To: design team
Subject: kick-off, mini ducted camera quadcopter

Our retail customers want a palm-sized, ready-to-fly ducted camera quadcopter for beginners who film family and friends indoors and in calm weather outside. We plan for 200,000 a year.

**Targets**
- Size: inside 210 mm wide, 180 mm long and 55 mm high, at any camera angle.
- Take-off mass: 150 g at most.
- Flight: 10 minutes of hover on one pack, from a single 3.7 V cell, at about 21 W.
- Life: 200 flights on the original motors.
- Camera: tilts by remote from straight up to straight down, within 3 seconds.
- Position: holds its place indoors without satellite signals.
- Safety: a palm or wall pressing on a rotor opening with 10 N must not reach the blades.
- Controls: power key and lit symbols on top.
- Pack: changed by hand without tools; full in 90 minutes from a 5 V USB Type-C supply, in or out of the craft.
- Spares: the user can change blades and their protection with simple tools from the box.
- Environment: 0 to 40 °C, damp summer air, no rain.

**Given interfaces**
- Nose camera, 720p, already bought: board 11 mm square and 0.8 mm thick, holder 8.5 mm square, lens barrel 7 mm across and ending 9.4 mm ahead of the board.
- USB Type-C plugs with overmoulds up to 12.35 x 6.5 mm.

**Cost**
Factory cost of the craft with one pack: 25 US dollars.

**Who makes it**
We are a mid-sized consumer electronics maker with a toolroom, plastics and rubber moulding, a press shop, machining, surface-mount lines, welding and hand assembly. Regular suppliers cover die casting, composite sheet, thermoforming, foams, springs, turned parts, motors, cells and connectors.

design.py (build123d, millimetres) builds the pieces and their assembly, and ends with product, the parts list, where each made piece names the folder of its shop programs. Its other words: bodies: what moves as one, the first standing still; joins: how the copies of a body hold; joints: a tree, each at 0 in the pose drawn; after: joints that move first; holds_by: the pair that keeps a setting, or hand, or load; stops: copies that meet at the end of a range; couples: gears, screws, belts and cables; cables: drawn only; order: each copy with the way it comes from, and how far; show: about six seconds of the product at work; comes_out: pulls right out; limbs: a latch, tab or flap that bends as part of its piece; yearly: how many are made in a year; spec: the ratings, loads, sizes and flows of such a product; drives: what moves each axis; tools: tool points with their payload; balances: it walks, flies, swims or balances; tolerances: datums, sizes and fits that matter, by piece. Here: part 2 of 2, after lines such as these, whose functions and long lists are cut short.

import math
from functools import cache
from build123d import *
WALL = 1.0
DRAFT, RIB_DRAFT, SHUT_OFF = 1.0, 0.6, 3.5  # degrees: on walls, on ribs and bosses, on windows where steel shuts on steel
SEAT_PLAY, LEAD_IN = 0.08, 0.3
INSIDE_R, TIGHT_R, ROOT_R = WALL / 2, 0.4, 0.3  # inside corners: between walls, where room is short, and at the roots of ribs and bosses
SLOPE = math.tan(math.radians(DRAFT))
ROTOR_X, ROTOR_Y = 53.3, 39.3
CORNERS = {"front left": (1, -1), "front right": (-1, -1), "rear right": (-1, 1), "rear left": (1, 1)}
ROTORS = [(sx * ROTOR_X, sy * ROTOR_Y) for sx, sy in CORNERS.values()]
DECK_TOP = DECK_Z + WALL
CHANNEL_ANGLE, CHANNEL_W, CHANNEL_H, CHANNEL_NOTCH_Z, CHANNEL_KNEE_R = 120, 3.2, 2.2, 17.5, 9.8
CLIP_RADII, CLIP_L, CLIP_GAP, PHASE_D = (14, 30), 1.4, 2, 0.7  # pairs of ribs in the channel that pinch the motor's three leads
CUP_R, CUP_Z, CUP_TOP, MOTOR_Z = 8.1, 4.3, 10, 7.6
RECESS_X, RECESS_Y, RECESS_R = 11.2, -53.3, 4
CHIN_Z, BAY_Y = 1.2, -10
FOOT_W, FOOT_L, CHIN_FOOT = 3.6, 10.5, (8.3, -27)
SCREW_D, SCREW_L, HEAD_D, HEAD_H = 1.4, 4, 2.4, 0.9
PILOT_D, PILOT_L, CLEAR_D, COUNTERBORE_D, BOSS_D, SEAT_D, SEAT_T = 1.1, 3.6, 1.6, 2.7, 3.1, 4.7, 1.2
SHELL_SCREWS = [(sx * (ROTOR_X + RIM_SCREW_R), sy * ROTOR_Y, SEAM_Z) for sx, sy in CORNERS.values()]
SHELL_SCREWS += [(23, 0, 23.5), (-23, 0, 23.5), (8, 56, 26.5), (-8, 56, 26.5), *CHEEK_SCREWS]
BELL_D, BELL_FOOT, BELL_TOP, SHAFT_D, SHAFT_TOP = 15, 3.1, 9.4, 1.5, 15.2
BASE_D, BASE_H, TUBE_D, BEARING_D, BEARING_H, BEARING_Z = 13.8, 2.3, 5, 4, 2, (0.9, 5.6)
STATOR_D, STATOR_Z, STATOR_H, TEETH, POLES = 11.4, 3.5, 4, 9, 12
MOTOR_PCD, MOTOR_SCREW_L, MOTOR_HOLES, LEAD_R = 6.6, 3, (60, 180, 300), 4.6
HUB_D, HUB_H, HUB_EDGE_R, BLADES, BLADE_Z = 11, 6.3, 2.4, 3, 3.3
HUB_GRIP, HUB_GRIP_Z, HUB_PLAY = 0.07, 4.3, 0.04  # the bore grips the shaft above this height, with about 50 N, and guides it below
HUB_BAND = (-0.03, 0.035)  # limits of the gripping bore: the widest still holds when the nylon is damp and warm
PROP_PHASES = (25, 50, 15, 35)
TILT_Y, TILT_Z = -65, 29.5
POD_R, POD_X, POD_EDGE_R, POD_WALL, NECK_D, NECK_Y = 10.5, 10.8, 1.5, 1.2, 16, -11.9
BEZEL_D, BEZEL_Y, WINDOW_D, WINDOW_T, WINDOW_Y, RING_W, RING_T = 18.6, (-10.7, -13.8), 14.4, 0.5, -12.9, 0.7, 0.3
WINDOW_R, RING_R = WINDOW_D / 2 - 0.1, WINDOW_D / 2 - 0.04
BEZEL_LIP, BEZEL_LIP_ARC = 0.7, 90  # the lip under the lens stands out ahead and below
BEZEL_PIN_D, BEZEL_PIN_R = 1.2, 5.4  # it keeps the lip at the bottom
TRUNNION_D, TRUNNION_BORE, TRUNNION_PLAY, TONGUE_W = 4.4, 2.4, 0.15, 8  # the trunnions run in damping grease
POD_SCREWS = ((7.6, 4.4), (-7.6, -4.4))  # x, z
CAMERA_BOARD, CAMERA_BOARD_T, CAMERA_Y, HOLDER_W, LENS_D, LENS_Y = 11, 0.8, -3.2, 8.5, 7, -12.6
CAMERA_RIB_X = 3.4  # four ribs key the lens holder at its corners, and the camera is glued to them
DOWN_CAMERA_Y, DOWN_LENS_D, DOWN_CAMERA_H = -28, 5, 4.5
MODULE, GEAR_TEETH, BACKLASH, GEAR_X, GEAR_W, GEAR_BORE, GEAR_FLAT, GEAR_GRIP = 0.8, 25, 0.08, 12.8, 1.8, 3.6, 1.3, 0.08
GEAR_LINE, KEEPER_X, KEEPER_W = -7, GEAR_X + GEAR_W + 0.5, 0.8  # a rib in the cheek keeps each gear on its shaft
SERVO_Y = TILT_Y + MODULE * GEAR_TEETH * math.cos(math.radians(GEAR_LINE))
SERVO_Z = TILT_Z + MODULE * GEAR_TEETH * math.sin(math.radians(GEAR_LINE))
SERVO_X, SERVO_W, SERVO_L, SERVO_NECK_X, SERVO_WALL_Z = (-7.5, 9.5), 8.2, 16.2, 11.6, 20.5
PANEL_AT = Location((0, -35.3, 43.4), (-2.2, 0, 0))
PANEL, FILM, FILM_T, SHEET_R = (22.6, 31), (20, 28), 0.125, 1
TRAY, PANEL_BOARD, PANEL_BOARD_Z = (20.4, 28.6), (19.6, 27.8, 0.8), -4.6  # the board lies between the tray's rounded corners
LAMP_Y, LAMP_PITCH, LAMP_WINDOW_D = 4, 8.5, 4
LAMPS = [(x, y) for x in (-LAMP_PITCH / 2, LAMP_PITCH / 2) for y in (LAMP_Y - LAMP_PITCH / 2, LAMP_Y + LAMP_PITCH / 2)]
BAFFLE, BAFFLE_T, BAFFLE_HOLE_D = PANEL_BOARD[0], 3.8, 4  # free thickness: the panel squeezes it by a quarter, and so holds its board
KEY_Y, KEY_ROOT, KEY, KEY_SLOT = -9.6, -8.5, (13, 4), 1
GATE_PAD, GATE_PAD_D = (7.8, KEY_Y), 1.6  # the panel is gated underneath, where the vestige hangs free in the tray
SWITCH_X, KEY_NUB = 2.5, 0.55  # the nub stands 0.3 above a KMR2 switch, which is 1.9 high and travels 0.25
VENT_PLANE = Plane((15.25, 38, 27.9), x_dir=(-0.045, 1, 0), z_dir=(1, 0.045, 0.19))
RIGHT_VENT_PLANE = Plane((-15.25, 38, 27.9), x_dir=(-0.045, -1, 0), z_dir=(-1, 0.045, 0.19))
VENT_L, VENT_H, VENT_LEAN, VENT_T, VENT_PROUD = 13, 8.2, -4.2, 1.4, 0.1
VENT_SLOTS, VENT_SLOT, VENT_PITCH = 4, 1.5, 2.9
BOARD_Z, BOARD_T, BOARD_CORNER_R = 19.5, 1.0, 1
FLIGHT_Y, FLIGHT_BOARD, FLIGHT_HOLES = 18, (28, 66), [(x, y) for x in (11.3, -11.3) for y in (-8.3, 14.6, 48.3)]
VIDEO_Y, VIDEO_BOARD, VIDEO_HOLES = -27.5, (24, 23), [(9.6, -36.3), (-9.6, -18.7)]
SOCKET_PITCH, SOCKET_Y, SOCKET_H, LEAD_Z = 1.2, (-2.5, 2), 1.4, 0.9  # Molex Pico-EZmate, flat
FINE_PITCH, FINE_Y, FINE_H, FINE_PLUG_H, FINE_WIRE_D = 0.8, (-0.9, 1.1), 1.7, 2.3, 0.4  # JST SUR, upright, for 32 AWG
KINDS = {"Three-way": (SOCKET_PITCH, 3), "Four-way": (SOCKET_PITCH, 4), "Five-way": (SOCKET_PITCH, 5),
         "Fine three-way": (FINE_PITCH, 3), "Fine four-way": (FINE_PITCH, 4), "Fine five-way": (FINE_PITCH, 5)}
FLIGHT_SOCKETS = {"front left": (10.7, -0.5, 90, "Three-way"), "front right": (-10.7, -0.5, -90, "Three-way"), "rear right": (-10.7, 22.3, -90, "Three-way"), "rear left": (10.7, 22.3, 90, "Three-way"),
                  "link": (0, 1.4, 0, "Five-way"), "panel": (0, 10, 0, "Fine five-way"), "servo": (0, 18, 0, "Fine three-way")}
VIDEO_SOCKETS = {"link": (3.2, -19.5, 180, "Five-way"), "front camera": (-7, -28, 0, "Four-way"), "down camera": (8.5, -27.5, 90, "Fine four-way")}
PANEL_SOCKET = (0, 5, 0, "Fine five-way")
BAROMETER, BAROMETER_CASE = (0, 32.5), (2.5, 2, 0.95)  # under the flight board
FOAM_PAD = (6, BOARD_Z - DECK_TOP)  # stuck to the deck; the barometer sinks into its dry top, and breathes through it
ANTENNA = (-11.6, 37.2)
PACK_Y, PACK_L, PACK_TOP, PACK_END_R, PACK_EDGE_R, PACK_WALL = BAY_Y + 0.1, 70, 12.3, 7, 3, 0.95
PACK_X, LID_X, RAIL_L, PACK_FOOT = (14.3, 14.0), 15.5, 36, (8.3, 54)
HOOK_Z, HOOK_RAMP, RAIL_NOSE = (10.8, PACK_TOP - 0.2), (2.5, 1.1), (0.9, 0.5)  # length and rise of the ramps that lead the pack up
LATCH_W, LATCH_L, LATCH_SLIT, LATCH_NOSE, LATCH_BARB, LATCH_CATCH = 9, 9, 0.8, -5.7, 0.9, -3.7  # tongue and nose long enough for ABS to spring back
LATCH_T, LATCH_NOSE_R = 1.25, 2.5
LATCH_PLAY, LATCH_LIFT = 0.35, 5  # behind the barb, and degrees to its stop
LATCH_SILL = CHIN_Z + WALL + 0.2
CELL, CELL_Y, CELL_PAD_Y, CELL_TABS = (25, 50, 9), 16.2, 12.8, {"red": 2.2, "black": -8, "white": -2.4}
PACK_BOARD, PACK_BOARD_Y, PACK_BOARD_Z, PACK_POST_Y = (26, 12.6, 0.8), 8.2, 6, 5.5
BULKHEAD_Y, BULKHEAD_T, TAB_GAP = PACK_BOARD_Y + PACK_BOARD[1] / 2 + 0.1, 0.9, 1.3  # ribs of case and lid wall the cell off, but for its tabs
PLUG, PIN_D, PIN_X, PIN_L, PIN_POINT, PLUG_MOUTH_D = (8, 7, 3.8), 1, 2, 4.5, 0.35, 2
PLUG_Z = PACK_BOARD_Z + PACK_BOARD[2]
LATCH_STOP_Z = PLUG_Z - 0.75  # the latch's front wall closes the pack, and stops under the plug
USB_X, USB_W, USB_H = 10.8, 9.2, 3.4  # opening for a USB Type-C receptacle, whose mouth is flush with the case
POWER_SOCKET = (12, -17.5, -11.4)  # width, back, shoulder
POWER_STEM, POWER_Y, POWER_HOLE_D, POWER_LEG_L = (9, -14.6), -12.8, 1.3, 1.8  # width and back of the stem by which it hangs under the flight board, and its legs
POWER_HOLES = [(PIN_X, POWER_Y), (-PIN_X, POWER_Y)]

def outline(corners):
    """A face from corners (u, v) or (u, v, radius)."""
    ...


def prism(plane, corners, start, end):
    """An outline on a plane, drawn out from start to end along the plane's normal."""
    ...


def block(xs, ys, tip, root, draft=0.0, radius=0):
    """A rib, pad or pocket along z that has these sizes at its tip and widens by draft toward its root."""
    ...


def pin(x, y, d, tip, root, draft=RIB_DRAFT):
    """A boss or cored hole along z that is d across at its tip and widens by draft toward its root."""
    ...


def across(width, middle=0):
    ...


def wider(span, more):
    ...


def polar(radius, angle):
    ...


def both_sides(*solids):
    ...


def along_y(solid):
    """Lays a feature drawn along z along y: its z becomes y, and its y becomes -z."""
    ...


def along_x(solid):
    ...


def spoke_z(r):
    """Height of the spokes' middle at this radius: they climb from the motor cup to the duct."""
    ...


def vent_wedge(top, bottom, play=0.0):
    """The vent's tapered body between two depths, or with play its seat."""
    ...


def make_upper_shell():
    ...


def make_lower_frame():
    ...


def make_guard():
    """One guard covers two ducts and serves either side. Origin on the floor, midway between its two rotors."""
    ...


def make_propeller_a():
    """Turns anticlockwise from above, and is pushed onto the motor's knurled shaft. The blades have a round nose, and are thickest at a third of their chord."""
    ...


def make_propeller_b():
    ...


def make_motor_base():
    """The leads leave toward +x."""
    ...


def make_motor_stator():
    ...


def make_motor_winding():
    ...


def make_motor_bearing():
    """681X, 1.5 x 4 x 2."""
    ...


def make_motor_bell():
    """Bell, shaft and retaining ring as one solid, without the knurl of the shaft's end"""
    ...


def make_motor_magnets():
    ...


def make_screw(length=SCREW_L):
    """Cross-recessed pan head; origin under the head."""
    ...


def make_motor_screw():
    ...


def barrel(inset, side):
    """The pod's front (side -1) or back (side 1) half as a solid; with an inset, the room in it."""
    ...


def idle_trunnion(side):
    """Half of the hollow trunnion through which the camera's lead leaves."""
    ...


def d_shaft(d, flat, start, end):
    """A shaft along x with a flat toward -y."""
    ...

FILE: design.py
def make_pod_front():
    with BuildPart() as room:
        add(barrel(POD_WALL, -1))
        add([along_y(block((x - math.copysign(BOSS_D / 2, x), 1.7 * x), across(BOSS_D, -z), 0, -12, RIB_DRAFT, BOSS_D / 2 - 0.1)) for x, z in POD_SCREWS], mode=Mode.SUBTRACT)
        add(both_sides(*(along_y(block(across(POD_WALL, CAMERA_RIB_X), (s * (HOLDER_W / 2 + SEAT_PLAY), s * POD_R), CAMERA_Y, -12, RIB_DRAFT)) for s in (1, -1))), mode=Mode.SUBTRACT)
        add(along_y(block(across(HOLDER_W), across(HOLDER_W), CAMERA_Y - LEAD_IN - SEAT_PLAY, CAMERA_Y + 0.1, 45)))
    with BuildPart() as pod:
        add(barrel(0, -1))
        add(room.part, mode=Mode.SUBTRACT)
        add(idle_trunnion(-1))
        add([along_x(pin(0, 0, TRUNNION_D, POD_X - POD_WALL + 0.05, GEAR_X, 0)), d_shaft(GEAR_BORE + GEAR_GRIP, GEAR_FLAT + GEAR_GRIP / 2, GEAR_X, GEAR_X + GEAR_W)])
        add(along_x(pin(0, 0, TRUNNION_D + 2, POD_X - 0.6, RECESS_X - 0.1, 0)) & block(across(40), (0, -10), -10, 10))
        add(along_x(pin(0, 0, TRUNNION_BORE, -GEAR_X - 1, -8.9, 0)), mode=Mode.SUBTRACT)
        add([along_y(pin(0, -z, d + 0.2, NECK_Y - 1, NECK_Y + 2, 0)) for z, d in ((0, LENS_D), (BEZEL_PIN_R, BEZEL_PIN_D))], mode=Mode.SUBTRACT)
        add([along_y(pin(x, -z, PILOT_D - 0.05, -PILOT_L, 1)) for x, z in POD_SCREWS], mode=Mode.SUBTRACT)
    return pod.part


def pod_counterbores(grow=0.0):
    return [along_y(pin(x, -z, COUNTERBORE_D + 2 * grow, SEAT_T - grow, POD_R + 1)) for x, z in POD_SCREWS]


def make_pod_back():
    with BuildPart() as room:
        add(barrel(POD_WALL, 1))
        add([along_y(pin(x, -z, SEAT_D + 0.2, 0, 12)) for x, z in POD_SCREWS], mode=Mode.SUBTRACT)
    with BuildPart() as pod:
        add(barrel(0, 1))
        add(room.part, mode=Mode.SUBTRACT)
        add(idle_trunnion(1))
        add([along_y(block(across(5), across(WALL, z), CAMERA_Y + CAMERA_BOARD_T + 0.1, 8.9, RIB_DRAFT)) for z in (4, -4)])
        add([along_x(pin(0, 0, TRUNNION_BORE, -GEAR_X - 1, -8.9, 0)), along_x(pin(0, 0, TRUNNION_D + 0.1, 9.4, GEAR_X, 0))], mode=Mode.SUBTRACT)
        add(pod_counterbores() + [along_y(pin(x, -z, CLEAR_D, -1, 3, 0)) for x, z in POD_SCREWS], mode=Mode.SUBTRACT)
    return pod.part


def make_bezel():
    """Its axis is z, which points out of the camera from the tilt axis."""
    back, front, r = -BEZEL_Y[0], -BEZEL_Y[1], BEZEL_D / 2
    with BuildPart() as bezel:
        with BuildSketch(Plane.XZ):
            add(outline([(NECK_D / 2 + 0.08, back), (r, back), (r - 0.1, front, 0.8), (WINDOW_D / 2, front), (WINDOW_D / 2, -WINDOW_Y), (LENS_D / 2 + 0.5, -WINDOW_Y),
                         (LENS_D / 2 + 0.2, -NECK_Y), (NECK_D / 2 + 0.05, -NECK_Y)]))
        revolve()
        with BuildSketch(Plane.XZ.rotated((0, 0, -90 - BEZEL_LIP_ARC / 2))):
            add(outline([(r - 0.5, back), (r + BEZEL_LIP, back), (r + BEZEL_LIP - 0.1, front + BEZEL_LIP, 0.6), (r - 0.6, front + BEZEL_LIP, 0.3), (r - 1, front - 0.1)]))
        revolve(revolution_arc=BEZEL_LIP_ARC)
        add(pin(0, BEZEL_PIN_R, BEZEL_PIN_D, -NECK_Y - WALL, -NECK_Y))
    return bezel.part


def make_lens_window():
    with BuildPart() as window:
        with BuildSketch():
            Circle(WINDOW_R)
        extrude(amount=WINDOW_T)
    return window.part


def make_lens_ring():
    """The bright trim ring that hides the window's glued edge."""
    with BuildPart() as ring:
        with BuildSketch():
            Circle(RING_R)
            Circle(RING_R - RING_W, mode=Mode.SUBTRACT)
        extrude(amount=RING_T)
    return ring.part


def make_front_camera():
    """Its axis is z, which points out of the camera from the tilt axis."""
    with BuildPart() as camera:
        add(block(across(CAMERA_BOARD), across(CAMERA_BOARD), -CAMERA_Y - CAMERA_BOARD_T, -CAMERA_Y))
        add([block(across(HOLDER_W), across(HOLDER_W), -CAMERA_Y, 3.3 - CAMERA_Y), pin(0, 0, LENS_D, -CAMERA_Y, -LENS_Y, 0)])
        add(pin(0, 0, 2.6, -LENS_Y - 0.9, -LENS_Y, 55), mode=Mode.SUBTRACT)
        with Locations((0, 0, -LENS_Y - 1.9)):
            Sphere(1.6)
    return camera.part


def make_down_camera():
    with BuildPart() as camera:
        with BuildSketch():
            RectangleRounded(HOLDER_W, HOLDER_W, INSIDE_R)
        extrude(amount=DOWN_CAMERA_H)
        chamfer(camera.faces().sort_by(Axis.Z)[0].edges(), LEAD_IN)
        with BuildSketch():
            Circle(DOWN_LENS_D / 2)
        extrude(amount=-0.8)
        add(pin(0, 0, 1.4, -0.3, -0.8, 55), mode=Mode.SUBTRACT)
    return camera.part


def make_tilt_gear():
    """Involute spur gear, 20 degrees; the first tooth points along +y, away from the flat."""
    pitch = MODULE * GEAR_TEETH / 2
    base, tip, root = pitch * math.cos(math.radians(20)), pitch + MODULE, pitch - 1.25 * MODULE
    def half_tooth(r):
        involute = lambda a: math.tan(a) - a
        return math.degrees((math.pi * MODULE - BACKLASH) / (4 * pitch) + involute(math.radians(20)) - involute(math.acos(min(base / r, 1))))
    with BuildPart() as gear:
        with BuildSketch():
            with BuildLine():
                for k in range(GEAR_TEETH):
                    a, step = 90 + k * 360 / GEAR_TEETH, 360 / GEAR_TEETH
                    flanks = [[polar(r, a + s * half_tooth(r)) for r in (root, base, pitch, tip)] for s in (-1, 1)]
                    for flank in flanks:
                        Line(*flank[:2])
                        ThreePointArc(*flank[1:])
                    Line(flanks[0][3], flanks[1][3])
                    Line(flanks[1][0], polar(root, a + step - half_tooth(root)))
            make_face()
        extrude(amount=GEAR_W)
        add(d_shaft(GEAR_BORE, GEAR_FLAT, -1, GEAR_W + 1).rotate(Axis.Y, -90), mode=Mode.SUBTRACT)
    return gear.part


def make_servo_case():
    """Origin on the output's axis, in the middle of the craft."""
    with BuildPart() as case:
        add(block(SERVO_X, across(SERVO_W), SERVO_W / 2 - SERVO_L, SERVO_W / 2, 0, 0.6))
        chamfer(case.faces().sort_by(Axis.Z)[0].edges(), LEAD_IN)
        add(along_x(pin(0, 0, SERVO_W - 1, SERVO_X[1], SERVO_NECK_X, 0)))
        add(along_x(pin(0, 0, TRUNNION_D + 0.1, SERVO_X[1] - 3, SERVO_NECK_X, 0)), mode=Mode.SUBTRACT)
    return case.part


def make_servo_output():
    with BuildPart() as output:
        add([along_x(pin(0, 0, TRUNNION_D, SERVO_X[1] - 2.95, GEAR_X, 0)), d_shaft(GEAR_BORE + GEAR_GRIP, GEAR_FLAT + GEAR_GRIP / 2, GEAR_X, GEAR_X + GEAR_W)])
    return output.part


def make_panel():
    """The plate under the icon film, with a window for each lamp and the power key as a tongue."""
    with BuildPart() as panel:
        with BuildSketch() as sketch:
            RectangleRounded(*PANEL, 1.4)
            with Locations(*LAMPS):
                Circle(LAMP_WINDOW_D / 2, mode=Mode.SUBTRACT)
            with Locations((KEY_ROOT, KEY_Y)):
                Rectangle(KEY[0] + KEY_SLOT, KEY[1] + 2 * KEY_SLOT, align=(Align.MIN, Align.CENTER), mode=Mode.SUBTRACT)
                Rectangle(*KEY, align=(Align.MIN, Align.CENTER))
            fillet(sketch.vertices().filter_by(lambda v: abs(v.X) < FILM[0] / 2 - 1 and abs(v.Y - KEY_Y) < KEY[1]), 0.4)
        extrude(amount=-WALL)
        add([pin(*at, d, -WALL - KEY_NUB, -WALL, 5) for at, d in (((SWITCH_X, KEY_Y), 1.4), (GATE_PAD, GATE_PAD_D))])
    return panel.part


def make_icon_film():
    """Glued round its edge only, so that it gives over the power key."""
    with BuildPart() as film:
        with BuildSketch():
            RectangleRounded(*FILM, SHEET_R)
        extrude(amount=FILM_T)
    return film.part


def make_light_baffle():
    with BuildPart() as baffle:
        with BuildSketch():
            with Locations((0, LAMP_Y)):
                RectangleRounded(BAFFLE, BAFFLE, SHEET_R)
            with Locations(*LAMPS):
                Circle(BAFFLE_HOLE_D / 2, mode=Mode.SUBTRACT)
        extrude(amount=BAFFLE_T)
    return baffle.part


def make_barometer():
    with BuildPart() as sensor:
        Box(*BAROMETER_CASE, align=(Align.CENTER, Align.CENTER, Align.MIN))
        with Locations((0.7, 0.5, BAROMETER_CASE[2])):
            Hole(0.15, 0.4)
    return sensor.part


def make_barometer_foam():
    with BuildPart() as foam:
        with BuildSketch():
            RectangleRounded(FOAM_PAD[0], FOAM_PAD[0], SHEET_R)
        extrude(amount=FOAM_PAD[1])
    return foam.part


def vent_slots():
    with BuildPart() as slots:
        with BuildSketch(Plane.XY.offset(VENT_PROUD)):
            with GridLocations(VENT_PITCH, 0, VENT_SLOTS, 1):
                SlotOverall(VENT_H - 1.5, VENT_SLOT, rotation=90 - math.degrees(math.atan2(VENT_LEAN, VENT_H)))
        extrude(amount=-VENT_T)
    return slots.solids()


def make_left_vent():
    with BuildPart() as vent:
        add(vent_wedge(VENT_PROUD, VENT_PROUD - VENT_T))
        add(vent_slots(), mode=Mode.SUBTRACT)
    return vent.part


def make_right_vent():
    with BuildPart() as vent:
        add(mirror(make_left_vent(), Plane.YZ, mode=Mode.PRIVATE))
    return vent.part


def bare_board(width, length, thickness, holes=(), solder_holes=()):
    with BuildPart() as board:
        with BuildSketch():
            RectangleRounded(width, length, BOARD_CORNER_R)
            for places, d in ((holes, CLEAR_D), (solder_holes, POWER_HOLE_D)):
                for at in places:
                    with Locations(at):
                        Circle(d / 2, mode=Mode.SUBTRACT)
        extrude(amount=thickness)
    return board.part


def make_flight_board():
    return bare_board(*FLIGHT_BOARD, BOARD_T, *([(x, y - FLIGHT_Y) for x, y in holes] for holes in (FLIGHT_HOLES, POWER_HOLES)))


def make_video_board():
    return bare_board(*VIDEO_BOARD, BOARD_T, [(x, y - VIDEO_Y) for x, y in VIDEO_HOLES])


def make_panel_board():
    return bare_board(*PANEL_BOARD)


def make_pack_board():
    return bare_board(*PACK_BOARD)


def make_socket(ways):
    """Molex Pico-EZmate header: the plug is pressed in from above."""
    with BuildPart() as socket:
        add(block(across(SOCKET_PITCH * ways + 1.8), SOCKET_Y, 0, SOCKET_H))
        add(block(across(SOCKET_PITCH * ways + 0.6), (SOCKET_Y[0] + 0.3, SOCKET_Y[1] - 0.7), 0.25, SOCKET_H), mode=Mode.SUBTRACT)
        add(block(across(SOCKET_PITCH * ways), (SOCKET_Y[0], 0), 0.4, SOCKET_H), mode=Mode.SUBTRACT)
    return socket.part


def make_plug(ways):
    with BuildPart() as plug:
        add(block(across(SOCKET_PITCH * ways + 0.64), (SOCKET_Y[0] + 0.3, SOCKET_Y[1] - 0.7), 0.25, SOCKET_H + 0.15))
    return plug.part


def make_fine_socket(ways):
    """JST SUR top-entry header."""
    with BuildPart() as socket:
        add(block(across(FINE_PITCH * ways + 2.2), FINE_Y, 0, FINE_H))
        add(block(across(FINE_PITCH * ways + 0.6), wider(FINE_Y, -0.4), 0.3, FINE_H), mode=Mode.SUBTRACT)
    return socket.part


def make_fine_plug(ways):
    with BuildPart() as plug:
        add(block(across(FINE_PITCH * ways + 0.64), wider(FINE_Y, -0.4), 0.3, FINE_H))
        add(block(across(FINE_PITCH * ways + 1.4), wider(FINE_Y, -0.3), FINE_H, FINE_PLUG_H))
    return plug.part


def pack_body(inset):
    """The battery case as a solid; with an inset, the room in it."""
    with BuildPart() as body:
        for z in (CHIN_Z + inset, PACK_TOP + inset):
            with BuildSketch(Plane.XY.offset(z)):
                less = inset + (PACK_TOP - z) * 1.5 * SLOPE
                (front, rear), end = (x - less for x in PACK_X), PACK_L - less
                add(outline([(-front, less), (front, less), (rear, end, PACK_END_R - less), (-rear, end, PACK_END_R - less)]))
        loft(ruled=True)
        fillet(body.edges().group_by(Axis.Z)[0].sort_by(Axis.Y)[1:], PACK_EDGE_R - inset)
    return body.part


def pack_slots():
    """The case's slots, open to the lid: at the front for latch and plug, at the side for the charging socket."""
    return [block(across(LATCH_W + 2 * LATCH_SLIT), (-1, PACK_WALL + 0.6), LATCH_SILL + PACK_WALL, PACK_TOP + 1, SHUT_OFF),
            block((PACK_X[0] - 1.25, PACK_X[0] + 1), across(USB_W, PACK_BOARD_Y), PLUG_Z - 0.1, PACK_TOP + 1, SHUT_OFF)]


def make_battery_case():
    sill, floor, edge = LATCH_SILL, CHIN_Z + PACK_WALL / 2, PACK_BOARD_Y - PACK_BOARD[1] / 2
    nose = [(-LATCH_W / 2, 0.8), (-LATCH_W / 2, LATCH_NOSE, LATCH_NOSE_R), (LATCH_W / 2, LATCH_NOSE, LATCH_NOSE_R), (LATCH_W / 2, 0.8)]
    with BuildPart() as room:
        add(pack_body(PACK_WALL))
        fillet(room.faces().sort_by(Axis.Y)[0].edges().sort_by(Axis.Z)[:-1], INSIDE_R)
        add(block(across(2 * LID_X), (BULKHEAD_Y, BULKHEAD_Y + BULKHEAD_T), PLUG_Z, 0, RIB_DRAFT), mode=Mode.SUBTRACT)
        fillet(room.edges(Select.NEW), TIGHT_R)
        # The board lies on four ribs, between two stops that take the plug's pull and the bulkhead that takes its push
        add(both_sides(block((10.5, 15), across(0.9, PACK_BOARD_Y - PACK_POST_Y), PACK_BOARD_Z, 0, DRAFT), block((8.9, 9.8), (BULKHEAD_Y - 1.6, BULKHEAD_Y + 0.5), PACK_BOARD_Z, 0, RIB_DRAFT)), mode=Mode.SUBTRACT)
        add(both_sides(block((7.5, 8.4), (0.5, edge - 0.1), PLUG_Z + 0.6, 0, RIB_DRAFT)), mode=Mode.SUBTRACT)
    with BuildPart() as case:
        add(pack_body(0))
        add(room.part, mode=Mode.SUBTRACT)
        add(pack_slots(), mode=Mode.SUBTRACT)
        # The latch: tongue, front wall, nose and barb
        add(prism(Plane.YZ, [(0.8, floor), (0.8, CHIN_Z + LATCH_T), (LATCH_L + 1, CHIN_Z + LATCH_T), (LATCH_L + 4, floor)], *across(LATCH_W)))
        add(block(across(LATCH_W - 0.2), (0.3, 0.3 + PACK_WALL), LATCH_STOP_Z, sill, DRAFT))
        add(prism(Plane.XY, nose, sill, sill + PACK_WALL))
        barb = prism(Plane.YZ, [(LATCH_NOSE, sill), (LATCH_CATCH - 0.4, sill - LATCH_BARB), (LATCH_CATCH, sill - LATCH_BARB), (LATCH_CATCH, sill)], *across(LATCH_W - 2))
        add(barb & prism(Plane.XY, nose, 0, sill))
        add(both_sides(block((LATCH_W / 2, LATCH_W / 2 + LATCH_SLIT), (-1, LATCH_L), 0, sill + 2)), mode=Mode.SUBTRACT)
        fillet(case.edges().filter_by(lambda e: abs(e.center().X) < 1 and 0 < e.center().Y < 2 and sill - 0.1 < e.center().Z < sill + 1), ROOT_R)
        add(both_sides(block(across(FOOT_W, PACK_FOOT[0]), across(FOOT_L, PACK_FOOT[1]), 0, floor, 5, 1)))
    return case.part


def rail_noses():
    """What is bevelled off under the front ends of the lid's rails."""
    length, rise = RAIL_NOSE
    return both_sides(prism(Plane.YZ, [(length, PACK_TOP), (0, PACK_TOP + rise), (-0.3, PACK_TOP + rise), (-0.4, PACK_TOP)], PACK_X[0], LID_X + 0.3))


def make_battery_lid():
    """Its edges are the rails on which the pack slides. The ridge that melts in the ultrasonic weld is left off"""
    rear = PACK_X[1]
    with BuildPart() as fork:
        # It fills the case's front slot and centres the plug
        add(block(across(LATCH_W + 2 * LATCH_SLIT + 0.3), (-1, 3), PLUG_Z, PACK_TOP, SHUT_OFF))
        add(block(across(2 * rear), (0.2, 0.2 + PACK_WALL), PLUG_Z, PACK_TOP, DRAFT), mode=Mode.INTERSECT)
        add(block(across(PLUG[0] + 2 * SEAT_PLAY), (-1, 3), PLUG_Z + PLUG[2] + 0.1, PLUG_Z - 1, DRAFT), mode=Mode.SUBTRACT)
    with BuildPart() as lid:
        with BuildSketch(Plane.XY.offset(PACK_TOP)):
            add(outline([(-LID_X, 0, 1), (LID_X, 0, 1), (LID_X, RAIL_L), (rear, PACK_L, PACK_END_R), (-rear, PACK_L, PACK_END_R), (-LID_X, RAIL_L)]))
        extrude(amount=WALL)
        add(rail_noses(), mode=Mode.SUBTRACT)
        add(fork.part)
        add(block((PACK_X[0] - 1.15, PACK_X[0] - 0.2), across(USB_W + 0.3, PACK_BOARD_Y), PLUG_Z - 0.1 + USB_H, PACK_TOP, SHUT_OFF))
        add(block(across(PACK_BOARD[0]), (BULKHEAD_Y, BULKHEAD_Y + BULKHEAD_T), PLUG_Z + TAB_GAP, PACK_TOP, RIB_DRAFT))
        add(both_sides(*(block((rear - 1.9, rear - 1), across(8, y), PACK_TOP - 0.7, PACK_TOP) for y in (22, 56))))
        add([pin(-11.6, PACK_BOARD_Y + y, 1.5, PLUG_Z + 0.1, PACK_TOP) for y in (-PACK_POST_Y, PACK_POST_Y - 1)])
    return lid.part


def make_cell():
    with BuildPart() as cell:
        Box(*CELL, align=(Align.CENTER, Align.MIN, Align.MIN))
        fillet(cell.edges(), 2.4)
    return cell.part


def make_battery_plug():
    """Origin at the foot of its mating face."""
    with BuildPart() as plug:
        Box(*PLUG, align=(Align.CENTER, Align.MIN, Align.MIN))
        with Locations(Plane.XZ):
            with Locations((PIN_X, PLUG[2] / 2), (-PIN_X, PLUG[2] / 2)):
                CounterSinkHole(PIN_D / 2 + 0.02, PLUG_MOUTH_D / 2, PIN_L + 0.5, 90)
    return plug.part


def make_battery_socket():
    """It is soldered under the flight board, and drops into a pocket of the frame that takes the pack's push and pull."""
    width, back, shoulder = POWER_SOCKET
    foot, top = PLUG_Z - 0.2, PLUG_Z + PLUG[2] + 0.2
    with BuildPart() as socket:
        add([block(across(width), (back, shoulder), foot, top, 0, INSIDE_R), block(across(LATCH_W + 0.8), (back, PACK_Y), foot, top)])
        chamfer(socket.edges().group_by(Axis.Z)[0], LEAD_IN)
        add(block(across(POWER_STEM[0]), (POWER_STEM[1], shoulder), top, BOARD_Z))
        add([pin(x, y, PIN_D, BOARD_Z + POWER_LEG_L, BOARD_Z, 0) for x, y in POWER_HOLES])
        add([along_y(pin(x, -PLUG_Z - PLUG[2] / 2, PIN_D, PACK_Y, PACK_Y + PIN_L, 0)) for x in (PIN_X, -PIN_X)])
        chamfer(socket.edges().group_by(Axis.Y)[-1], PIN_POINT)
    return socket.part


# Places
MOTORS = [Location((sx * ROTOR_X, sy * ROTOR_Y, MOTOR_Z), math.degrees(math.atan2(-sy * polar(1, CHANNEL_ANGLE)[1], sx * polar(1, CHANNEL_ANGLE)[0]))) for sx, sy in CORNERS.values()]
PROPELLERS = [Location((x, y, MOTOR_Z + BELL_TOP), a) for (x, y), a in zip(ROTORS, PROP_PHASES)]
POD, PACK = Location((0, TILT_Y, TILT_Z)), Location((0, PACK_Y, 0))
LENS = POD * Rot(90, 0, 0)
SERVO = Location((0, SERVO_Y, SERVO_Z))
SERVO_OUTPUT = SERVO * Rot(2 * GEAR_LINE, 0, 0)
GEAR, UPWARD = Location((GEAR_X, 0, 0), (0, 90, 0)), Rot(180, 0, 0)
SOCKETS = {f"{board} {name}": (Location((x, y, BOARD_Z + BOARD_T), turn), kind) for board, sockets in (("flight", FLIGHT_SOCKETS), ("video", VIDEO_SOCKETS)) for name, (x, y, turn, kind) in sockets.items()}
SOCKETS["panel"] = (PANEL_AT * Pos(*PANEL_SOCKET[:2], PANEL_BOARD_Z) * UPWARD, PANEL_SOCKET[3])

if __name__ == "__main__":
    guard, propeller_a, propeller_b, gear = make_guard(), make_propeller_a(), make_propeller_b(), make_tilt_gear()
    base, stator, winding, bearing, bell, magnets = make_motor_base(), make_motor_stator(), make_motor_winding(), make_motor_bearing(), make_motor_bell(), make_motor_magnets()
    screw, motor_screw = make_screw(), make_motor_screw()
    socket = {kind: make_socket(ways) if pitch == SOCKET_PITCH else make_fine_socket(ways) for kind, (pitch, ways) in KINDS.items()}
    plug = {kind: make_plug(ways) if pitch == SOCKET_PITCH else make_fine_plug(ways) for kind, (pitch, ways) in KINDS.items()}
    assembly = Compound(children=[
        Location((0, 0, 0)) * make_lower_frame(),  # Lower frame-1
        Location((0, 0, 0)) * make_upper_shell(),  # Upper shell-1
        Location((ROTOR_X, 0, 0)) * guard,  # Guard-1
        Location((-ROTOR_X, 0, 0), 180) * guard,  # Guard-2
        *[at * base for at in MOTORS],  # Motor base
        *[at * stator for at in MOTORS],  # Motor stator
        *[at * winding for at in MOTORS],  # Motor winding
        *[at * Pos(0, 0, z) * bearing for at in MOTORS for z in BEARING_Z],  # Motor bearing
        *[at * bell for at in MOTORS],  # Motor bell
        *[at * magnets for at in MOTORS],  # Motor magnets
        *[at * Pos(*polar(MOTOR_PCD / 2, a), -SEAT_T) * UPWARD * motor_screw for at in MOTORS for a in MOTOR_HOLES],  # Motor screw
        *[at * propeller_a for at in PROPELLERS[1::2]],  # Propeller A
        *[at * propeller_b for at in PROPELLERS[::2]],  # Propeller B
        POD * make_pod_front(),  # Pod front-1
        POD * make_pod_back(),  # Pod back-1

        LENS * make_front_camera(),  # Front camera-1
        LENS * make_bezel(),  # Bezel-1
        LENS * Pos(0, 0, -WINDOW_Y) * make_lens_window(),  # Lens window-1
        LENS * Pos(0, 0, WINDOW_T - WINDOW_Y) * make_lens_ring(),  # Lens ring-1
        POD * GEAR * gear,  # Tilt gear-1
        SERVO_OUTPUT * GEAR * gear,  # Tilt gear-2
        SERVO * make_servo_case(),  # Servo case-1
        SERVO_OUTPUT * make_servo_output(),  # Servo output-1
        Location((0, DOWN_CAMERA_Y, CHIN_Z + WALL)) * make_down_camera(),  # Down camera-1
        Location((0, FLIGHT_Y, BOARD_Z)) * make_flight_board(),  # Flight board-1
        Location((0, VIDEO_Y, BOARD_Z)) * make_video_board(),  # Video board-1
        Location((*BAROMETER, BOARD_Z)) * UPWARD * make_barometer(),  # Barometer-1
        Location((*BAROMETER, DECK_TOP)) * make_barometer_foam(),  # Barometer foam-1
        *[at * socket[kind] for at, kind in SOCKETS.values() if kind == "Three-way"],  # Three-way socket
        *[at * plug[kind] for at, kind in SOCKETS.values() if kind == "Three-way"],  # Three-way plug
        *[at * socket[kind] for at, kind in SOCKETS.values() if kind == "Four-way"],  # Four-way socket
        *[at * plug[kind] for at, kind in SOCKETS.values() if kind == "Four-way"],  # Four-way plug
        *[at * socket[kind] for at, kind in SOCKETS.values() if kind == "Five-way"],  # Five-way socket
        *[at * plug[kind] for at, kind in SOCKETS.values() if kind == "Five-way"],  # Five-way plug
        *[at * socket[kind] for at, kind in SOCKETS.values() if kind == "Fine three-way"],  # Fine three-way socket
        *[at * plug[kind] for at, kind in SOCKETS.values() if kind == "Fine three-way"],  # Fine three-way plug
        *[at * socket[kind] for at, kind in SOCKETS.values() if kind == "Fine four-way"],  # Fine four-way socket
        *[at * plug[kind] for at, kind in SOCKETS.values() if kind == "Fine four-way"],  # Fine four-way plug
        *[at * socket[kind] for at, kind in SOCKETS.values() if kind == "Fine five-way"],  # Fine five-way socket
        *[at * plug[kind] for at, kind in SOCKETS.values() if kind == "Fine five-way"],  # Fine five-way plug
        PANEL_AT * make_panel(),  # Panel-1
        PANEL_AT * make_icon_film(),  # Icon film-1
        PANEL_AT * Pos(0, 0, PANEL_BOARD_Z) * make_panel_board(),  # Panel board-1
        PANEL_AT * Pos(0, 0, PANEL_BOARD_Z + PANEL_BOARD[2]) * make_light_baffle(),  # Light baffle-1
        VENT_PLANE.location * make_left_vent(),  # Left vent-1
        RIGHT_VENT_PLANE.location * make_right_vent(),  # Right vent-1
        Location((0, 0, 0)) * make_battery_socket(),  # Battery socket-1
        PACK * make_battery_case(),  # Battery case-1
        PACK * make_battery_lid(),  # Battery lid-1
        PACK * Pos(0, CELL_Y, CHIN_Z + PACK_WALL) * make_cell(),  # Cell-1
        PACK * Pos(0, PACK_BOARD_Y, PACK_BOARD_Z) * make_pack_board(),  # Pack board-1
        PACK * Pos(0, 0, PLUG_Z) * make_battery_plug(),  # Battery plug-1
        *[Pos(x, y, z - SEAT_T) * UPWARD * screw for x, y, z in SHELL_SCREWS],  # Screw
        *[Pos(x, y, BOARD_Z + BOARD_T) * screw for x, y in FLIGHT_HOLES + VIDEO_HOLES],  # Screw
        *[POD * Pos(x, SEAT_T, z) * Rot(-90, 0, 0) * screw for x, z in POD_SCREWS],  # Screw
    ])


def copies(name, first, last):
    return [f"{name}-{k}" for k in range(first, last + 1)]


def copy_at(socket, part):
    """The name of the socket or plug at one of SOCKETS."""
    kind = SOCKETS[socket][1]
    return f"{kind} {part}-{[n for n in SOCKETS if SOCKETS[n][1] == kind].index(socket) + 1}"


def on_board(board, part):
    return [copy_at(name, part) for name in SOCKETS if name.startswith(board)]


def mouth(socket, way):
    """Where a lead enters (way 1) or leaves (way -1) its plug, its direction, and the pitch of its wires."""
    at, kind = SOCKETS[socket]
    plane, pitch = Plane(at), KINDS[kind][0]
    place, inward = ((0, SOCKET_Y[0] + 0.3, LEAD_Z), plane.y_dir) if pitch == SOCKET_PITCH else ((0, sum(FINE_Y) / 2, FINE_PLUG_H), -plane.z_dir)
    return tuple(plane.from_local_coords(place)), tuple(inward * way), pitch


def lead(d, colour, *points, bodies=()):
    """A cable through points (place, direction); bodies names those that carry its first points."""
    carriers = [*bodies, *["airframe"] * len(points)]
    return {"d": d, "finish": f"{colour} rubber", "through": [[body, list(p[0]), list(p[1])] for body, p in zip(carriers, points)]}


def wires(d, colours, *points, side=None):
    """Wires side by side through points (place, direction, pitch); they spread toward side, or across their way in plan."""
    def shifted(k):
        return [(Vector(at) + (Vector(side) if side else Vector(way).cross(Vector(0, 0, 1))).normalized() * k * pitch, way) for at, way, pitch in points]
    return [lead(d, colour, *shifted(k - (len(colours) - 1) / 2)) for k, colour in enumerate(colours)]


def motor_leads(corner):
    """Three phases from the motor's base, up the channel spoke and through the shoulder to the flight board."""
    (sx, sy), (u, v) = CORNERS[corner], polar(1, CHANNEL_ANGLE)
    run = [((ROTOR_X + r * u, r * v - ROTOR_Y, z), (u, v, rise)) for r, z, rise in ((LEAD_R, MOTOR_Z + 1.3, 0), (11, spoke_z(11) + 1.1, 0.25), (33, spoke_z(33) + 1.1, 0.25), (38, 15.6, 0.1))]
    run += [((29.5, -4.3, 16.4), (-1, 0, 0.2)), ((20.5, -4.3, 19.3), (-1, 0.25, 0.4)) if sy < 0 else ((21.5, -13, 19), (-0.45, -0.85, 0.25))]
    run = [((sx * p[0], -sy * p[1], p[2]), (sx * w[0], -sy * w[1], w[2]), PHASE_D if k < 4 else 0.9) for k, (p, w) in enumerate(run)]
    return wires(PHASE_D, ("white", "black", "white"), *run, mouth(f"flight {corner}", 1))


def moulded(folder, material, finish):
    return {"folder": folder, "material": material, "finish": finish}


GREY, BLACK, GREEN, IVORY = "#c4c5c5 plastic", "#161616 plastic", "#1f6b3a plastic", "#e8e0c8 plastic"
MOTOR = "brushless outrunner motor 1104, 7500 KV, 3.7 V 3 A, sensorless, knurled 1.5 mm shaft"
SERVO_NAME = "micro servo 2 g, 3.7 V, coreless motor, 250:1 gearbox, potentiometer, 25 mN m, 180 degrees"
MOTOR_FIXED = [[f"Motor base-{k}", f"Motor stator-{k}", f"Motor winding-{k}", *copies("Motor bearing", 2 * k - 1, 2 * k)] for k in range(1, 5)]
MOTOR_TURNING = [[f"Motor bell-{k}", f"Motor magnets-{k}"] for k in range(1, 5)]
PROPELLER_AT = ["Propeller B-1", "Propeller A-1", "Propeller B-2", "Propeller A-2"]
SHELL_SCREW_COPIES, BOARD_SCREW_COPIES, POD_SCREW_COPIES = copies("Screw", 1, 10), copies("Screw", 11, 18), copies("Screw", 19, 20)
UP, DOWN, AHEAD, BEHIND, LEFT = [0, 0, 1], [0, 0, -1], [0, -1, 0], [0, 1, 0], [1, 0, 0]
PANEL_UP = list(Plane(PANEL_AT).z_dir)


def spin(degrees):
    """Clockwise at front left and rear right, anticlockwise at the other two."""
    return {f"{corner} rotor": sx * sy * degrees for corner, (sx, sy) in CORNERS.items()}


product = {
    "name": "Mini ducted camera quadcopter",
    "yearly": 200000,
    "balances": True,
    "pieces": {
        "Lower frame": moulded("lower_frame", "ABS", GREY),
        "Upper shell": moulded("upper_shell", "ABS", GREY),
        "Guard": moulded("guard", "PA6", GREY),
        "Propeller A": moulded("propeller_a", "PA6", BLACK),
        "Propeller B": moulded("propeller_b", "PA6", BLACK),
        "Pod front": moulded("pod_front", "ABS", BLACK),
        "Pod back": moulded("pod_back", "ABS", BLACK),
        "Bezel": moulded("bezel", "ABS", BLACK),
        "Tilt gear": moulded("tilt_gear", "acetal (POM)", "white plastic"),
        "Panel": moulded("panel", "ABS", GREY),
        "Left vent": moulded("left_vent", "ABS", BLACK),
        "Right vent": moulded("right_vent", "ABS", BLACK),
        "Battery case": moulded("battery_case", "ABS", GREY),
        "Battery lid": moulded("battery_lid", "ABS", GREY),
        "Lens window": {"folder": "lens_window", "material": "PC", "finish": "clear"},
        "Lens ring": {"folder": "lens_ring", "material": "stainless steel 304", "finish": "stainless steel"},
        "Icon film": {"folder": "icon_film", "material": "PC", "finish": "#242424 plastic"},
        "Light baffle": {"folder": "light_baffle", "material": "foam", "finish": "black foam"},
        "Barometer foam": {"folder": "barometer_foam", "material": "foam", "finish": "black foam"},
        "Flight board": {"folder": "flight_board", "material": "FR4", "finish": GREEN},
        "Video board": {"folder": "video_board", "material": "FR4", "finish": GREEN},
        "Panel board": {"folder": "panel_board", "material": "FR4", "finish": GREEN},
        "Pack board": {"folder": "pack_board", "material": "FR4", "finish": GREEN},
        "Motor base": {"bought": MOTOR, "material": "aluminium 6061-T6", "finish": "black paint", "grams": 0.9,
                       "threads": [{"male": False, "d": SCREW_D, "pitch": 0.3, "from": [*polar(MOTOR_PCD / 2, a), 0], "to": [*polar(MOTOR_PCD / 2, a), BASE_H]} for a in MOTOR_HOLES]},
        "Motor stator": {"bought": MOTOR, "material": "electrical steel M270-35A", "finish": "green paint", "grams": 1.1},
        "Motor winding": {"bought": MOTOR, "material": "copper", "finish": "copper", "grams": 0.7},
        "Motor bearing": {"bought": MOTOR, "material": "bearing steel 100Cr6", "finish": "steel", "grams": 0.1},
        "Motor bell": {"bought": MOTOR, "material": "steel DC01", "finish": "chrome", "grams": 1.5},
        "Motor magnets": {"bought": MOTOR, "material": "steel DC01", "finish": "nickel", "grams": 1.0},
        "Servo case": {"bought": SERVO_NAME, "material": "ABS", "finish": "#1c2f6e plastic", "grams": 2.0},
        "Servo output": {"bought": SERVO_NAME, "material": "acetal (POM)", "finish": "white plastic", "grams": 0.15},
        "Front camera": {"bought": "camera module 720p USB, 3.3 V 0.4 W, M7 lens", "material": "ABS", "finish": "#101418 plastic", "grams": 0.9},
        "Down camera": {"bought": "optical flow camera module, serial, 3.3 V 0.1 W", "material": "ABS", "finish": BLACK, "grams": 0.5},
        "Barometer": {"bought": "BMP280 pressure sensor, LGA-8", "material": "nickel silver", "finish": "nickel", "grams": 0.02},
        "Cell": {"bought": "lithium polymer pouch cell 902550, 3.7 V 1.2 Ah, 15 C, with 100k thermistor", "material": "aluminium 1050-H14", "finish": "aluminium", "grams": 22},
        "Battery plug": {"bought": "battery connector 2-pole 15 A, board receptacle", "material": "PA6", "finish": BLACK, "grams": 0.4},
        "Battery socket": {"bought": "battery connector 2-pole 15 A, raised right-angle board header with gold pins", "material": "PA6", "finish": BLACK, "grams": 0.9},
        "Three-way socket": {"bought": "Molex Pico-EZmate header 78171-0003, 3 A", "material": "PA6", "finish": IVORY, "grams": 0.04},
        "Four-way socket": {"bought": "Molex Pico-EZmate header 78171-0004, 3 A", "material": "PA6", "finish": IVORY, "grams": 0.05},
        "Five-way socket": {"bought": "Molex Pico-EZmate header 78171-0005, 3 A", "material": "PA6", "finish": IVORY, "grams": 0.06},
        "Three-way plug": {"bought": "Molex Pico-EZmate keyed plug 78172-0003, 3 A", "material": "PA6", "finish": BLACK, "grams": 0.03},
        "Four-way plug": {"bought": "Molex Pico-EZmate keyed plug 78172-0004, 3 A", "material": "PA6", "finish": BLACK, "grams": 0.04},
        "Five-way plug": {"bought": "Molex Pico-EZmate keyed plug 78172-0005, 3 A", "material": "PA6", "finish": BLACK, "grams": 0.05},
        "Fine three-way socket": {"bought": "JST SUR header BM03B-SURS-TF, 0.5 A", "material": "PA6", "finish": IVORY, "grams": 0.02},
        "Fine four-way socket": {"bought": "JST SUR header BM04B-SURS-TF, 0.5 A", "material": "PA6", "finish": IVORY, "grams": 0.025},
        "Fine five-way socket": {"bought": "JST SUR header BM05B-SURS-TF, 0.5 A", "material": "PA6", "finish": IVORY, "grams": 0.03},
        "Fine three-way plug": {"bought": "JST SUR keyed plug 03SUR-32S, 0.5 A", "material": "PA6", "finish": IVORY, "grams": 0.015},
        "Fine four-way plug": {"bought": "JST SUR keyed plug 04SUR-32S, 0.5 A", "material": "PA6", "finish": IVORY, "grams": 0.02},
        "Fine five-way plug": {"bought": "JST SUR keyed plug 05SUR-32S, 0.5 A", "material": "PA6", "finish": IVORY, "grams": 0.025},
        "Screw": {"bought": "thread-forming pan head screw for plastics 1.4 x 4", "material": "cold-heading steel C10C", "finish": "zinc steel", "grams": 0.07,
                  "threads": [{"male": True, "d": SCREW_D, "pitch": -0.45, "from": [0, 0, 0], "to": [0, 0, -SCREW_L]}]},
        "Motor screw": {"bought": "pan head machine screw M1.4 x 3 with nylon patch", "material": "cold-heading steel C10C", "finish": "zinc steel", "grams": 0.06,
                        "threads": [{"male": True, "d": SCREW_D, "pitch": 0.3, "from": [0, 0, 0], "to": [0, 0, -MOTOR_SCREW_L]}]},
    },
    "tolerances": {f"Propeller {hand}": {"features": [{"at": [(SHAFT_D - HUB_GRIP) / 2, 0, (HUB_GRIP_Z + HUB_H) / 2], "size": list(HUB_BAND)}]} for hand in "AB"},
    "bodies": {
        "airframe": ["Lower frame-1"],
        **{f"{corner} rotor": [*MOTOR_TURNING[k], PROPELLER_AT[k]] for k, corner in enumerate(CORNERS)},
        "camera pod": ["Pod front-1", "Pod back-1", "Front camera-1", "Bezel-1", "Lens window-1", "Lens ring-1", "Tilt gear-1", *POD_SCREW_COPIES],
        "servo output": ["Servo output-1", "Tilt gear-2"],
        "battery": ["Battery case-1", "Battery lid-1", "Cell-1", "Pack board-1", "Battery plug-1"],
    },
    "joins": [
        *[[PROPELLER_AT[k], MOTOR_TURNING[k][0], "press"] for k in range(4)],
        ["Guard-1", "Upper shell-1", "snap"], ["Guard-2", "Upper shell-1", "snap"],
        ["Front camera-1", "Pod front-1", "glue"], ["Bezel-1", "Pod front-1", "glue"], ["Lens window-1", "Bezel-1", "glue"], ["Lens ring-1", "Lens window-1", "glue"],
        ["Tilt gear-1", "Pod front-1", "press"], ["Tilt gear-2", "Servo output-1", "press"],
        ["Panel-1", "Upper shell-1", "glue"], ["Icon film-1", "Panel-1", "glue"], ["Light baffle-1", "Panel board-1", "glue"],
        ["Left vent-1", "Upper shell-1", "glue"], ["Right vent-1", "Upper shell-1", "glue"],
        ["Down camera-1", "Lower frame-1", "glue"], ["Battery socket-1", "Flight board-1", "solder"],
        ["Barometer-1", "Flight board-1", "solder"], ["Barometer foam-1", "Lower frame-1", "glue"],
        # The lid is welded ultrasonically, and the cell lies on adhesive tape.
        ["Battery lid-1", "Battery case-1", "weld"], ["Cell-1", "Battery case-1", "glue"], ["Battery plug-1", "Pack board-1", "solder"],
        *[[copy_at(name, "socket"), f"{name.split()[0].title()} board-1", "solder"] for name in SOCKETS],
        # The plugs click into their sockets, and come out again
        *[[copy_at(name, "plug"), copy_at(name, "socket"), "press"] for name in SOCKETS],
    ],
    "joints": [
        *[{"name": f"{corner} rotor", "type": "hinge", "on": "airframe", "moves": f"{corner} rotor", "at": [x, y, MOTOR_Z + STATOR_Z], "axis": UP} for corner, (x, y) in zip(CORNERS, ROTORS)],
        {"name": "camera tilt", "type": "hinge", "on": "airframe", "moves": "camera pod", "at": [0, TILT_Y, TILT_Z], "axis": [-1, 0, 0], "range": [-90, 90]},
        {"name": "servo", "type": "hinge", "on": "airframe", "moves": "servo output", "at": [SERVO_X[1], SERVO_Y, SERVO_Z], "axis": [-1, 0, 0]},
        {"name": "battery", "type": "slide", "on": "airframe", "moves": "battery", "at": [0, PACK_Y, PACK_TOP], "axis": BEHIND, "range": [0, PACK_L], "comes_out": True,
         "after": {"latch": LATCH_LIFT}, "holds_by": ["Battery case-1", "Lower frame-1"]},
    ],
    "limbs": [{"name": "latch", "of": "Battery case-1", "box": [[-LATCH_W / 2 - 0.3, LATCH_NOSE - 1, 1], [LATCH_W / 2 + 0.3, LATCH_L, LATCH_STOP_Z + 0.2]], "at": [0, PACK_Y + LATCH_L, CHIN_Z + LATCH_T / 2], "axis": [-1, 0, 0], "range": [0, LATCH_LIFT]},
              {"name": "power key", "of": "Panel-1", "box": [[KEY_ROOT + 0.45, KEY_Y - KEY[1] / 2 - 0.3, -2], [KEY_ROOT + KEY[0] + 0.3, KEY_Y + KEY[1] / 2 + 0.3, 0.5]],
               "at": list((PANEL_AT * Pos(KEY_ROOT, KEY_Y, -WALL / 2)).position), "axis": list(Plane(PANEL_AT).y_dir), "range": [0, 3]}],
    "stops": [{"joint": "battery", "at": 0, "between": ["Battery plug-1", "Battery socket-1"]}, {"joint": "latch", "at": LATCH_LIFT, "between": ["latch", "Battery plug-1"]}],
    "couples": [{"follows": "servo", "drive": "camera tilt", "ratio": -1, "between": ["Tilt gear-2", "Tilt gear-1"]}],
    "drives": [
        *[{"joint": f"{corner} rotor", "by": [f"Motor stator-{k}", f"Motor bell-{k}"], "rated": 0.0025, "peak": 0.0034, "speed": 120000} for k, corner in enumerate(CORNERS, 1)],
        {"joint": "camera tilt", "by": ["Servo case-1", "Servo output-1"], "rated": 0.01, "peak": 0.025, "speed": 90},
    ],
    "tools": [{"on": "Front camera-1", "at": [0, TILT_Y + LENS_Y, TILT_Z], "payload_kg": 0}],
    # Rails: cell 3.7 V, 6 to 7 A in hover and 13 A in bursts, through the pack board's fuse and protection (it trips above 15 A), plug and socket to the flight board's main switch;
    #   the power key turns that switch on and the controller holds it, so that nothing is supplied while the craft is off; the four speed controllers run on the switched cell;
    #   2.8 V 50 mA from the flight board's regulator (controller, inertial sensor, barometer, radio);
    #   3.8 V from the flight board's step-up converter, and from that 3.3 V 510 mA by the video board's regulator (Wi-Fi module, both cameras);
    #   USB 5 V 1 A to the pack's switching charger.
    # Motors: one three-phase bridge each on the flight board, three 28 AWG leads, 3 A peak; back EMF tells the angle; no brake.
    # Servo: cell voltage, ground and pulse from the flight board, 0.3 A; its potentiometer is inside.
    # Front camera: a round four-core cable, and down camera: four wires, to the video board, which has its supply and serial line from the flight board's five-wire link.
    # Panel: four lamps and the power key on five wires from the flight board. Their free end is led out through the tray's window as the shell goes on,
    #   and is plugged to the panel board outside; the slack lies folded. Two antennas, with free ends: control and video.
    # Plugs: 1.2 mm pitch for motors (three ways), front camera (four) and link (five); 0.8 mm for servo (three), down camera (four) and panel (five).
    # Stop: a key on the remote makes the controller cut all four bridges; pulling the pack isolates everything.
    "cables": [
        *[cable for corner in CORNERS for cable in motor_leads(corner)],
        *[lead(0.5, colour, ((x, PACK_Y + CELL_Y, PLUG_Z + 0.9), (0, -1, -0.3)), ((x, PACK_Y + CELL_PAD_Y, PLUG_Z + 0.25), (0, -1, -0.3)), bodies=["battery"] * 2) for colour, x in CELL_TABS.items()],
        lead(1.2, "black", ((-1.5, TILT_Y + CAMERA_Y + CAMERA_BOARD_T + 0.6, TILT_Z), (-1, 0.4, 0)), ((-9, TILT_Y, TILT_Z), (-1, 0, 0)), ((-11.3, TILT_Y, TILT_Z), (-1, 0, 0)),
             ((-14.2, TILT_Y + 1.2, TILT_Z), (-1, 1, 0)), ((-15.4, TILT_Y + 4.1, TILT_Z), BEHIND), ((-15.3, -45, TILT_Z), BEHIND), mouth("video front camera", 1), bodies=["camera pod"] * 2),
        *wires(FINE_WIRE_D, ("red", "black", "yellow", "green"), ((2, DOWN_CAMERA_Y, CHIN_Z + WALL + DOWN_CAMERA_H), UP, 0.5), ((8.2, -27.7, 12), (1, 0, 0.1), 0.5), ((13.4, -27.5, 16.5), UP, 0.5),
               ((13.4, -27.5, 22.8), UP, 0.6), ((11, -27.5, 25.3), (-1, 0, 0), 0.7), mouth("video down camera", 1), side=BEHIND),
        *wires(FINE_WIRE_D, ("brown", "red", "orange"), ((-3, SERVO_Y + SERVO_W / 2, 25), BEHIND, 0.5), ((-4.5, 9, 25.5), BEHIND, 0.5), ((-0.6, 16, 25.2), (0.4, 1, -0.2), FINE_PITCH),
               mouth("flight servo", 1), side=LEFT),
        *wires(0.6, ("red", "black", "yellow", "green", "white"), mouth("video link", -1), ((1.6, -8, 23.4), (-0.3, 1, 0), 1), mouth("flight link", 1), side=LEFT),
        *wires(FINE_WIRE_D, ("red", "blue", "green", "white", "black"), mouth("panel", -1), ((0, -27.5, 33.5), BEHIND, 0.7), ((0, 26, 33.5), BEHIND, 0.7), ((0, 29, 30.5), DOWN, 0.7),
               ((0, 26, 27.5), AHEAD, 0.7), ((0, 14, 27.5), AHEAD, 0.7), mouth("flight panel", 1), side=LEFT),
        lead(0.6, "grey", ((*ANTENNA, BOARD_Z + BOARD_T), UP), ((ANTENNA[0] + 2, ANTENNA[1] + 5, 26), (0.6, 1, 0)), ((0, ANTENNA[1] + 10, 26), (1, 0, 0)), ((9, ANTENNA[1] + 4, 26), (0.4, -1, 0))),
        lead(0.6, "grey", ((-5, -22.5, BOARD_Z - 2.6), (-1, 0, 0)), ((-15, -21.5, 21), (0, 0.3, 1)), ((-13, -10, 29), (0, 1, 0.2)), ((-12, 12, 30), BEHIND)),
    ],
    "order": [
        {"put": ["Lower frame-1"]},
        *[{"put": MOTOR_FIXED[k] + MOTOR_TURNING[k], "from": UP, "travel": 25} for k in range(4)],
        {"put": copies("Motor screw", 1, 12), "from": DOWN, "travel": 10},
        {"put": ["Down camera-1", "Barometer foam-1"], "from": UP, "travel": 30},
        {"group": "flight board", "steps": [{"put": ["Flight board-1"]}, {"put": on_board("flight", "socket"), "from": UP, "travel": 5},
                                            {"put": ["Barometer-1", "Battery socket-1"], "from": DOWN, "travel": 5}]},
        {"put": ["@flight board"], "from": UP, "travel": 30},
        {"group": "video board", "steps": [{"put": ["Video board-1"]}, {"put": on_board("video", "socket"), "from": UP, "travel": 5}]},
        {"put": ["@video board"], "from": UP, "travel": 20},
        {"put": BOARD_SCREW_COPIES, "from": UP, "travel": 15},
        {"group": "pod", "steps": [
            {"put": ["Pod front-1"]},
            {"put": ["Front camera-1"], "from": BEHIND, "travel": 16},
            {"put": ["Pod back-1"], "from": BEHIND, "travel": 15},
            {"put": POD_SCREW_COPIES, "from": BEHIND, "travel": 15},
            *[{"put": [name], "from": AHEAD, "travel": 6} for name in ("Bezel-1", "Lens window-1", "Lens ring-1")],
            {"put": ["Tilt gear-1"], "from": LEFT, "travel": 5}]},
        {"put": ["@pod"], "from": UP, "travel": 25},
        {"put": ["Servo case-1", "Servo output-1"], "from": UP, "travel": 25},
        {"put": ["Tilt gear-2"], "path": [[3, 0, 0], [0, 0, 30]]},
        {"put": on_board("flight", "plug") + on_board("video", "plug"), "from": UP, "travel": 20},
        {"group": "shell", "steps": [
            {"put": ["Upper shell-1"]},
            {"put": ["Left vent-1"], "from": list(VENT_PLANE.z_dir), "travel": 20},
            {"put": ["Right vent-1"], "from": list(RIGHT_VENT_PLANE.z_dir), "travel": 20}]},
        {"put": ["@shell"], "from": UP, "travel": 35},
        {"put": SHELL_SCREW_COPIES, "from": DOWN, "travel": 38},
        {"group": "panel board", "steps": [{"put": ["Panel board-1"]}, {"put": on_board("panel", "socket"), "from": [-v for v in PANEL_UP], "travel": 5},
                                           {"put": on_board("panel", "plug"), "from": [-v for v in PANEL_UP], "travel": 5}, {"put": ["Light baffle-1"], "from": PANEL_UP, "travel": 5}]},
        *[{"put": [name], "from": PANEL_UP, "travel": 10} for name in ("@panel board", "Panel-1", "Icon film-1")],
        {"put": PROPELLER_AT, "from": UP, "travel": 30},
        {"put": ["Guard-1", "Guard-2"], "from": UP, "travel": 30},
        {"group": "pack", "steps": [
            {"put": ["Battery case-1"]},
            {"put": ["Cell-1"], "from": UP, "travel": 15},
            {"group": "pack board", "steps": [{"put": ["Pack board-1"]}, {"put": ["Battery plug-1"], "from": UP, "travel": 5}]},
            {"put": ["@pack board"], "from": UP, "travel": 10},
            {"put": ["Battery lid-1"], "from": UP, "travel": 10}]},
        {"put": ["@pack"], "from": BEHIND, "travel": 80},
    ],
    "show": [
        {"light": True, "seconds": 0.4},
        {"move": spin(1080), "seconds": 1.2, "steady": True},
        {"move": {**spin(2520), "camera tilt": 80}, "seconds": 1.4, "steady": True},
        {"move": {**spin(4680), "camera tilt": -90}, "seconds": 2, "steady": True},
        {"move": {**spin(6120), "camera tilt": 0}, "seconds": 1.4, "steady": True},
    ],
    "spec": {"size": [188, 160, 45], "grams": 119, "volts": 3.7, "watts": 21, "run_hours": 0.17},
}
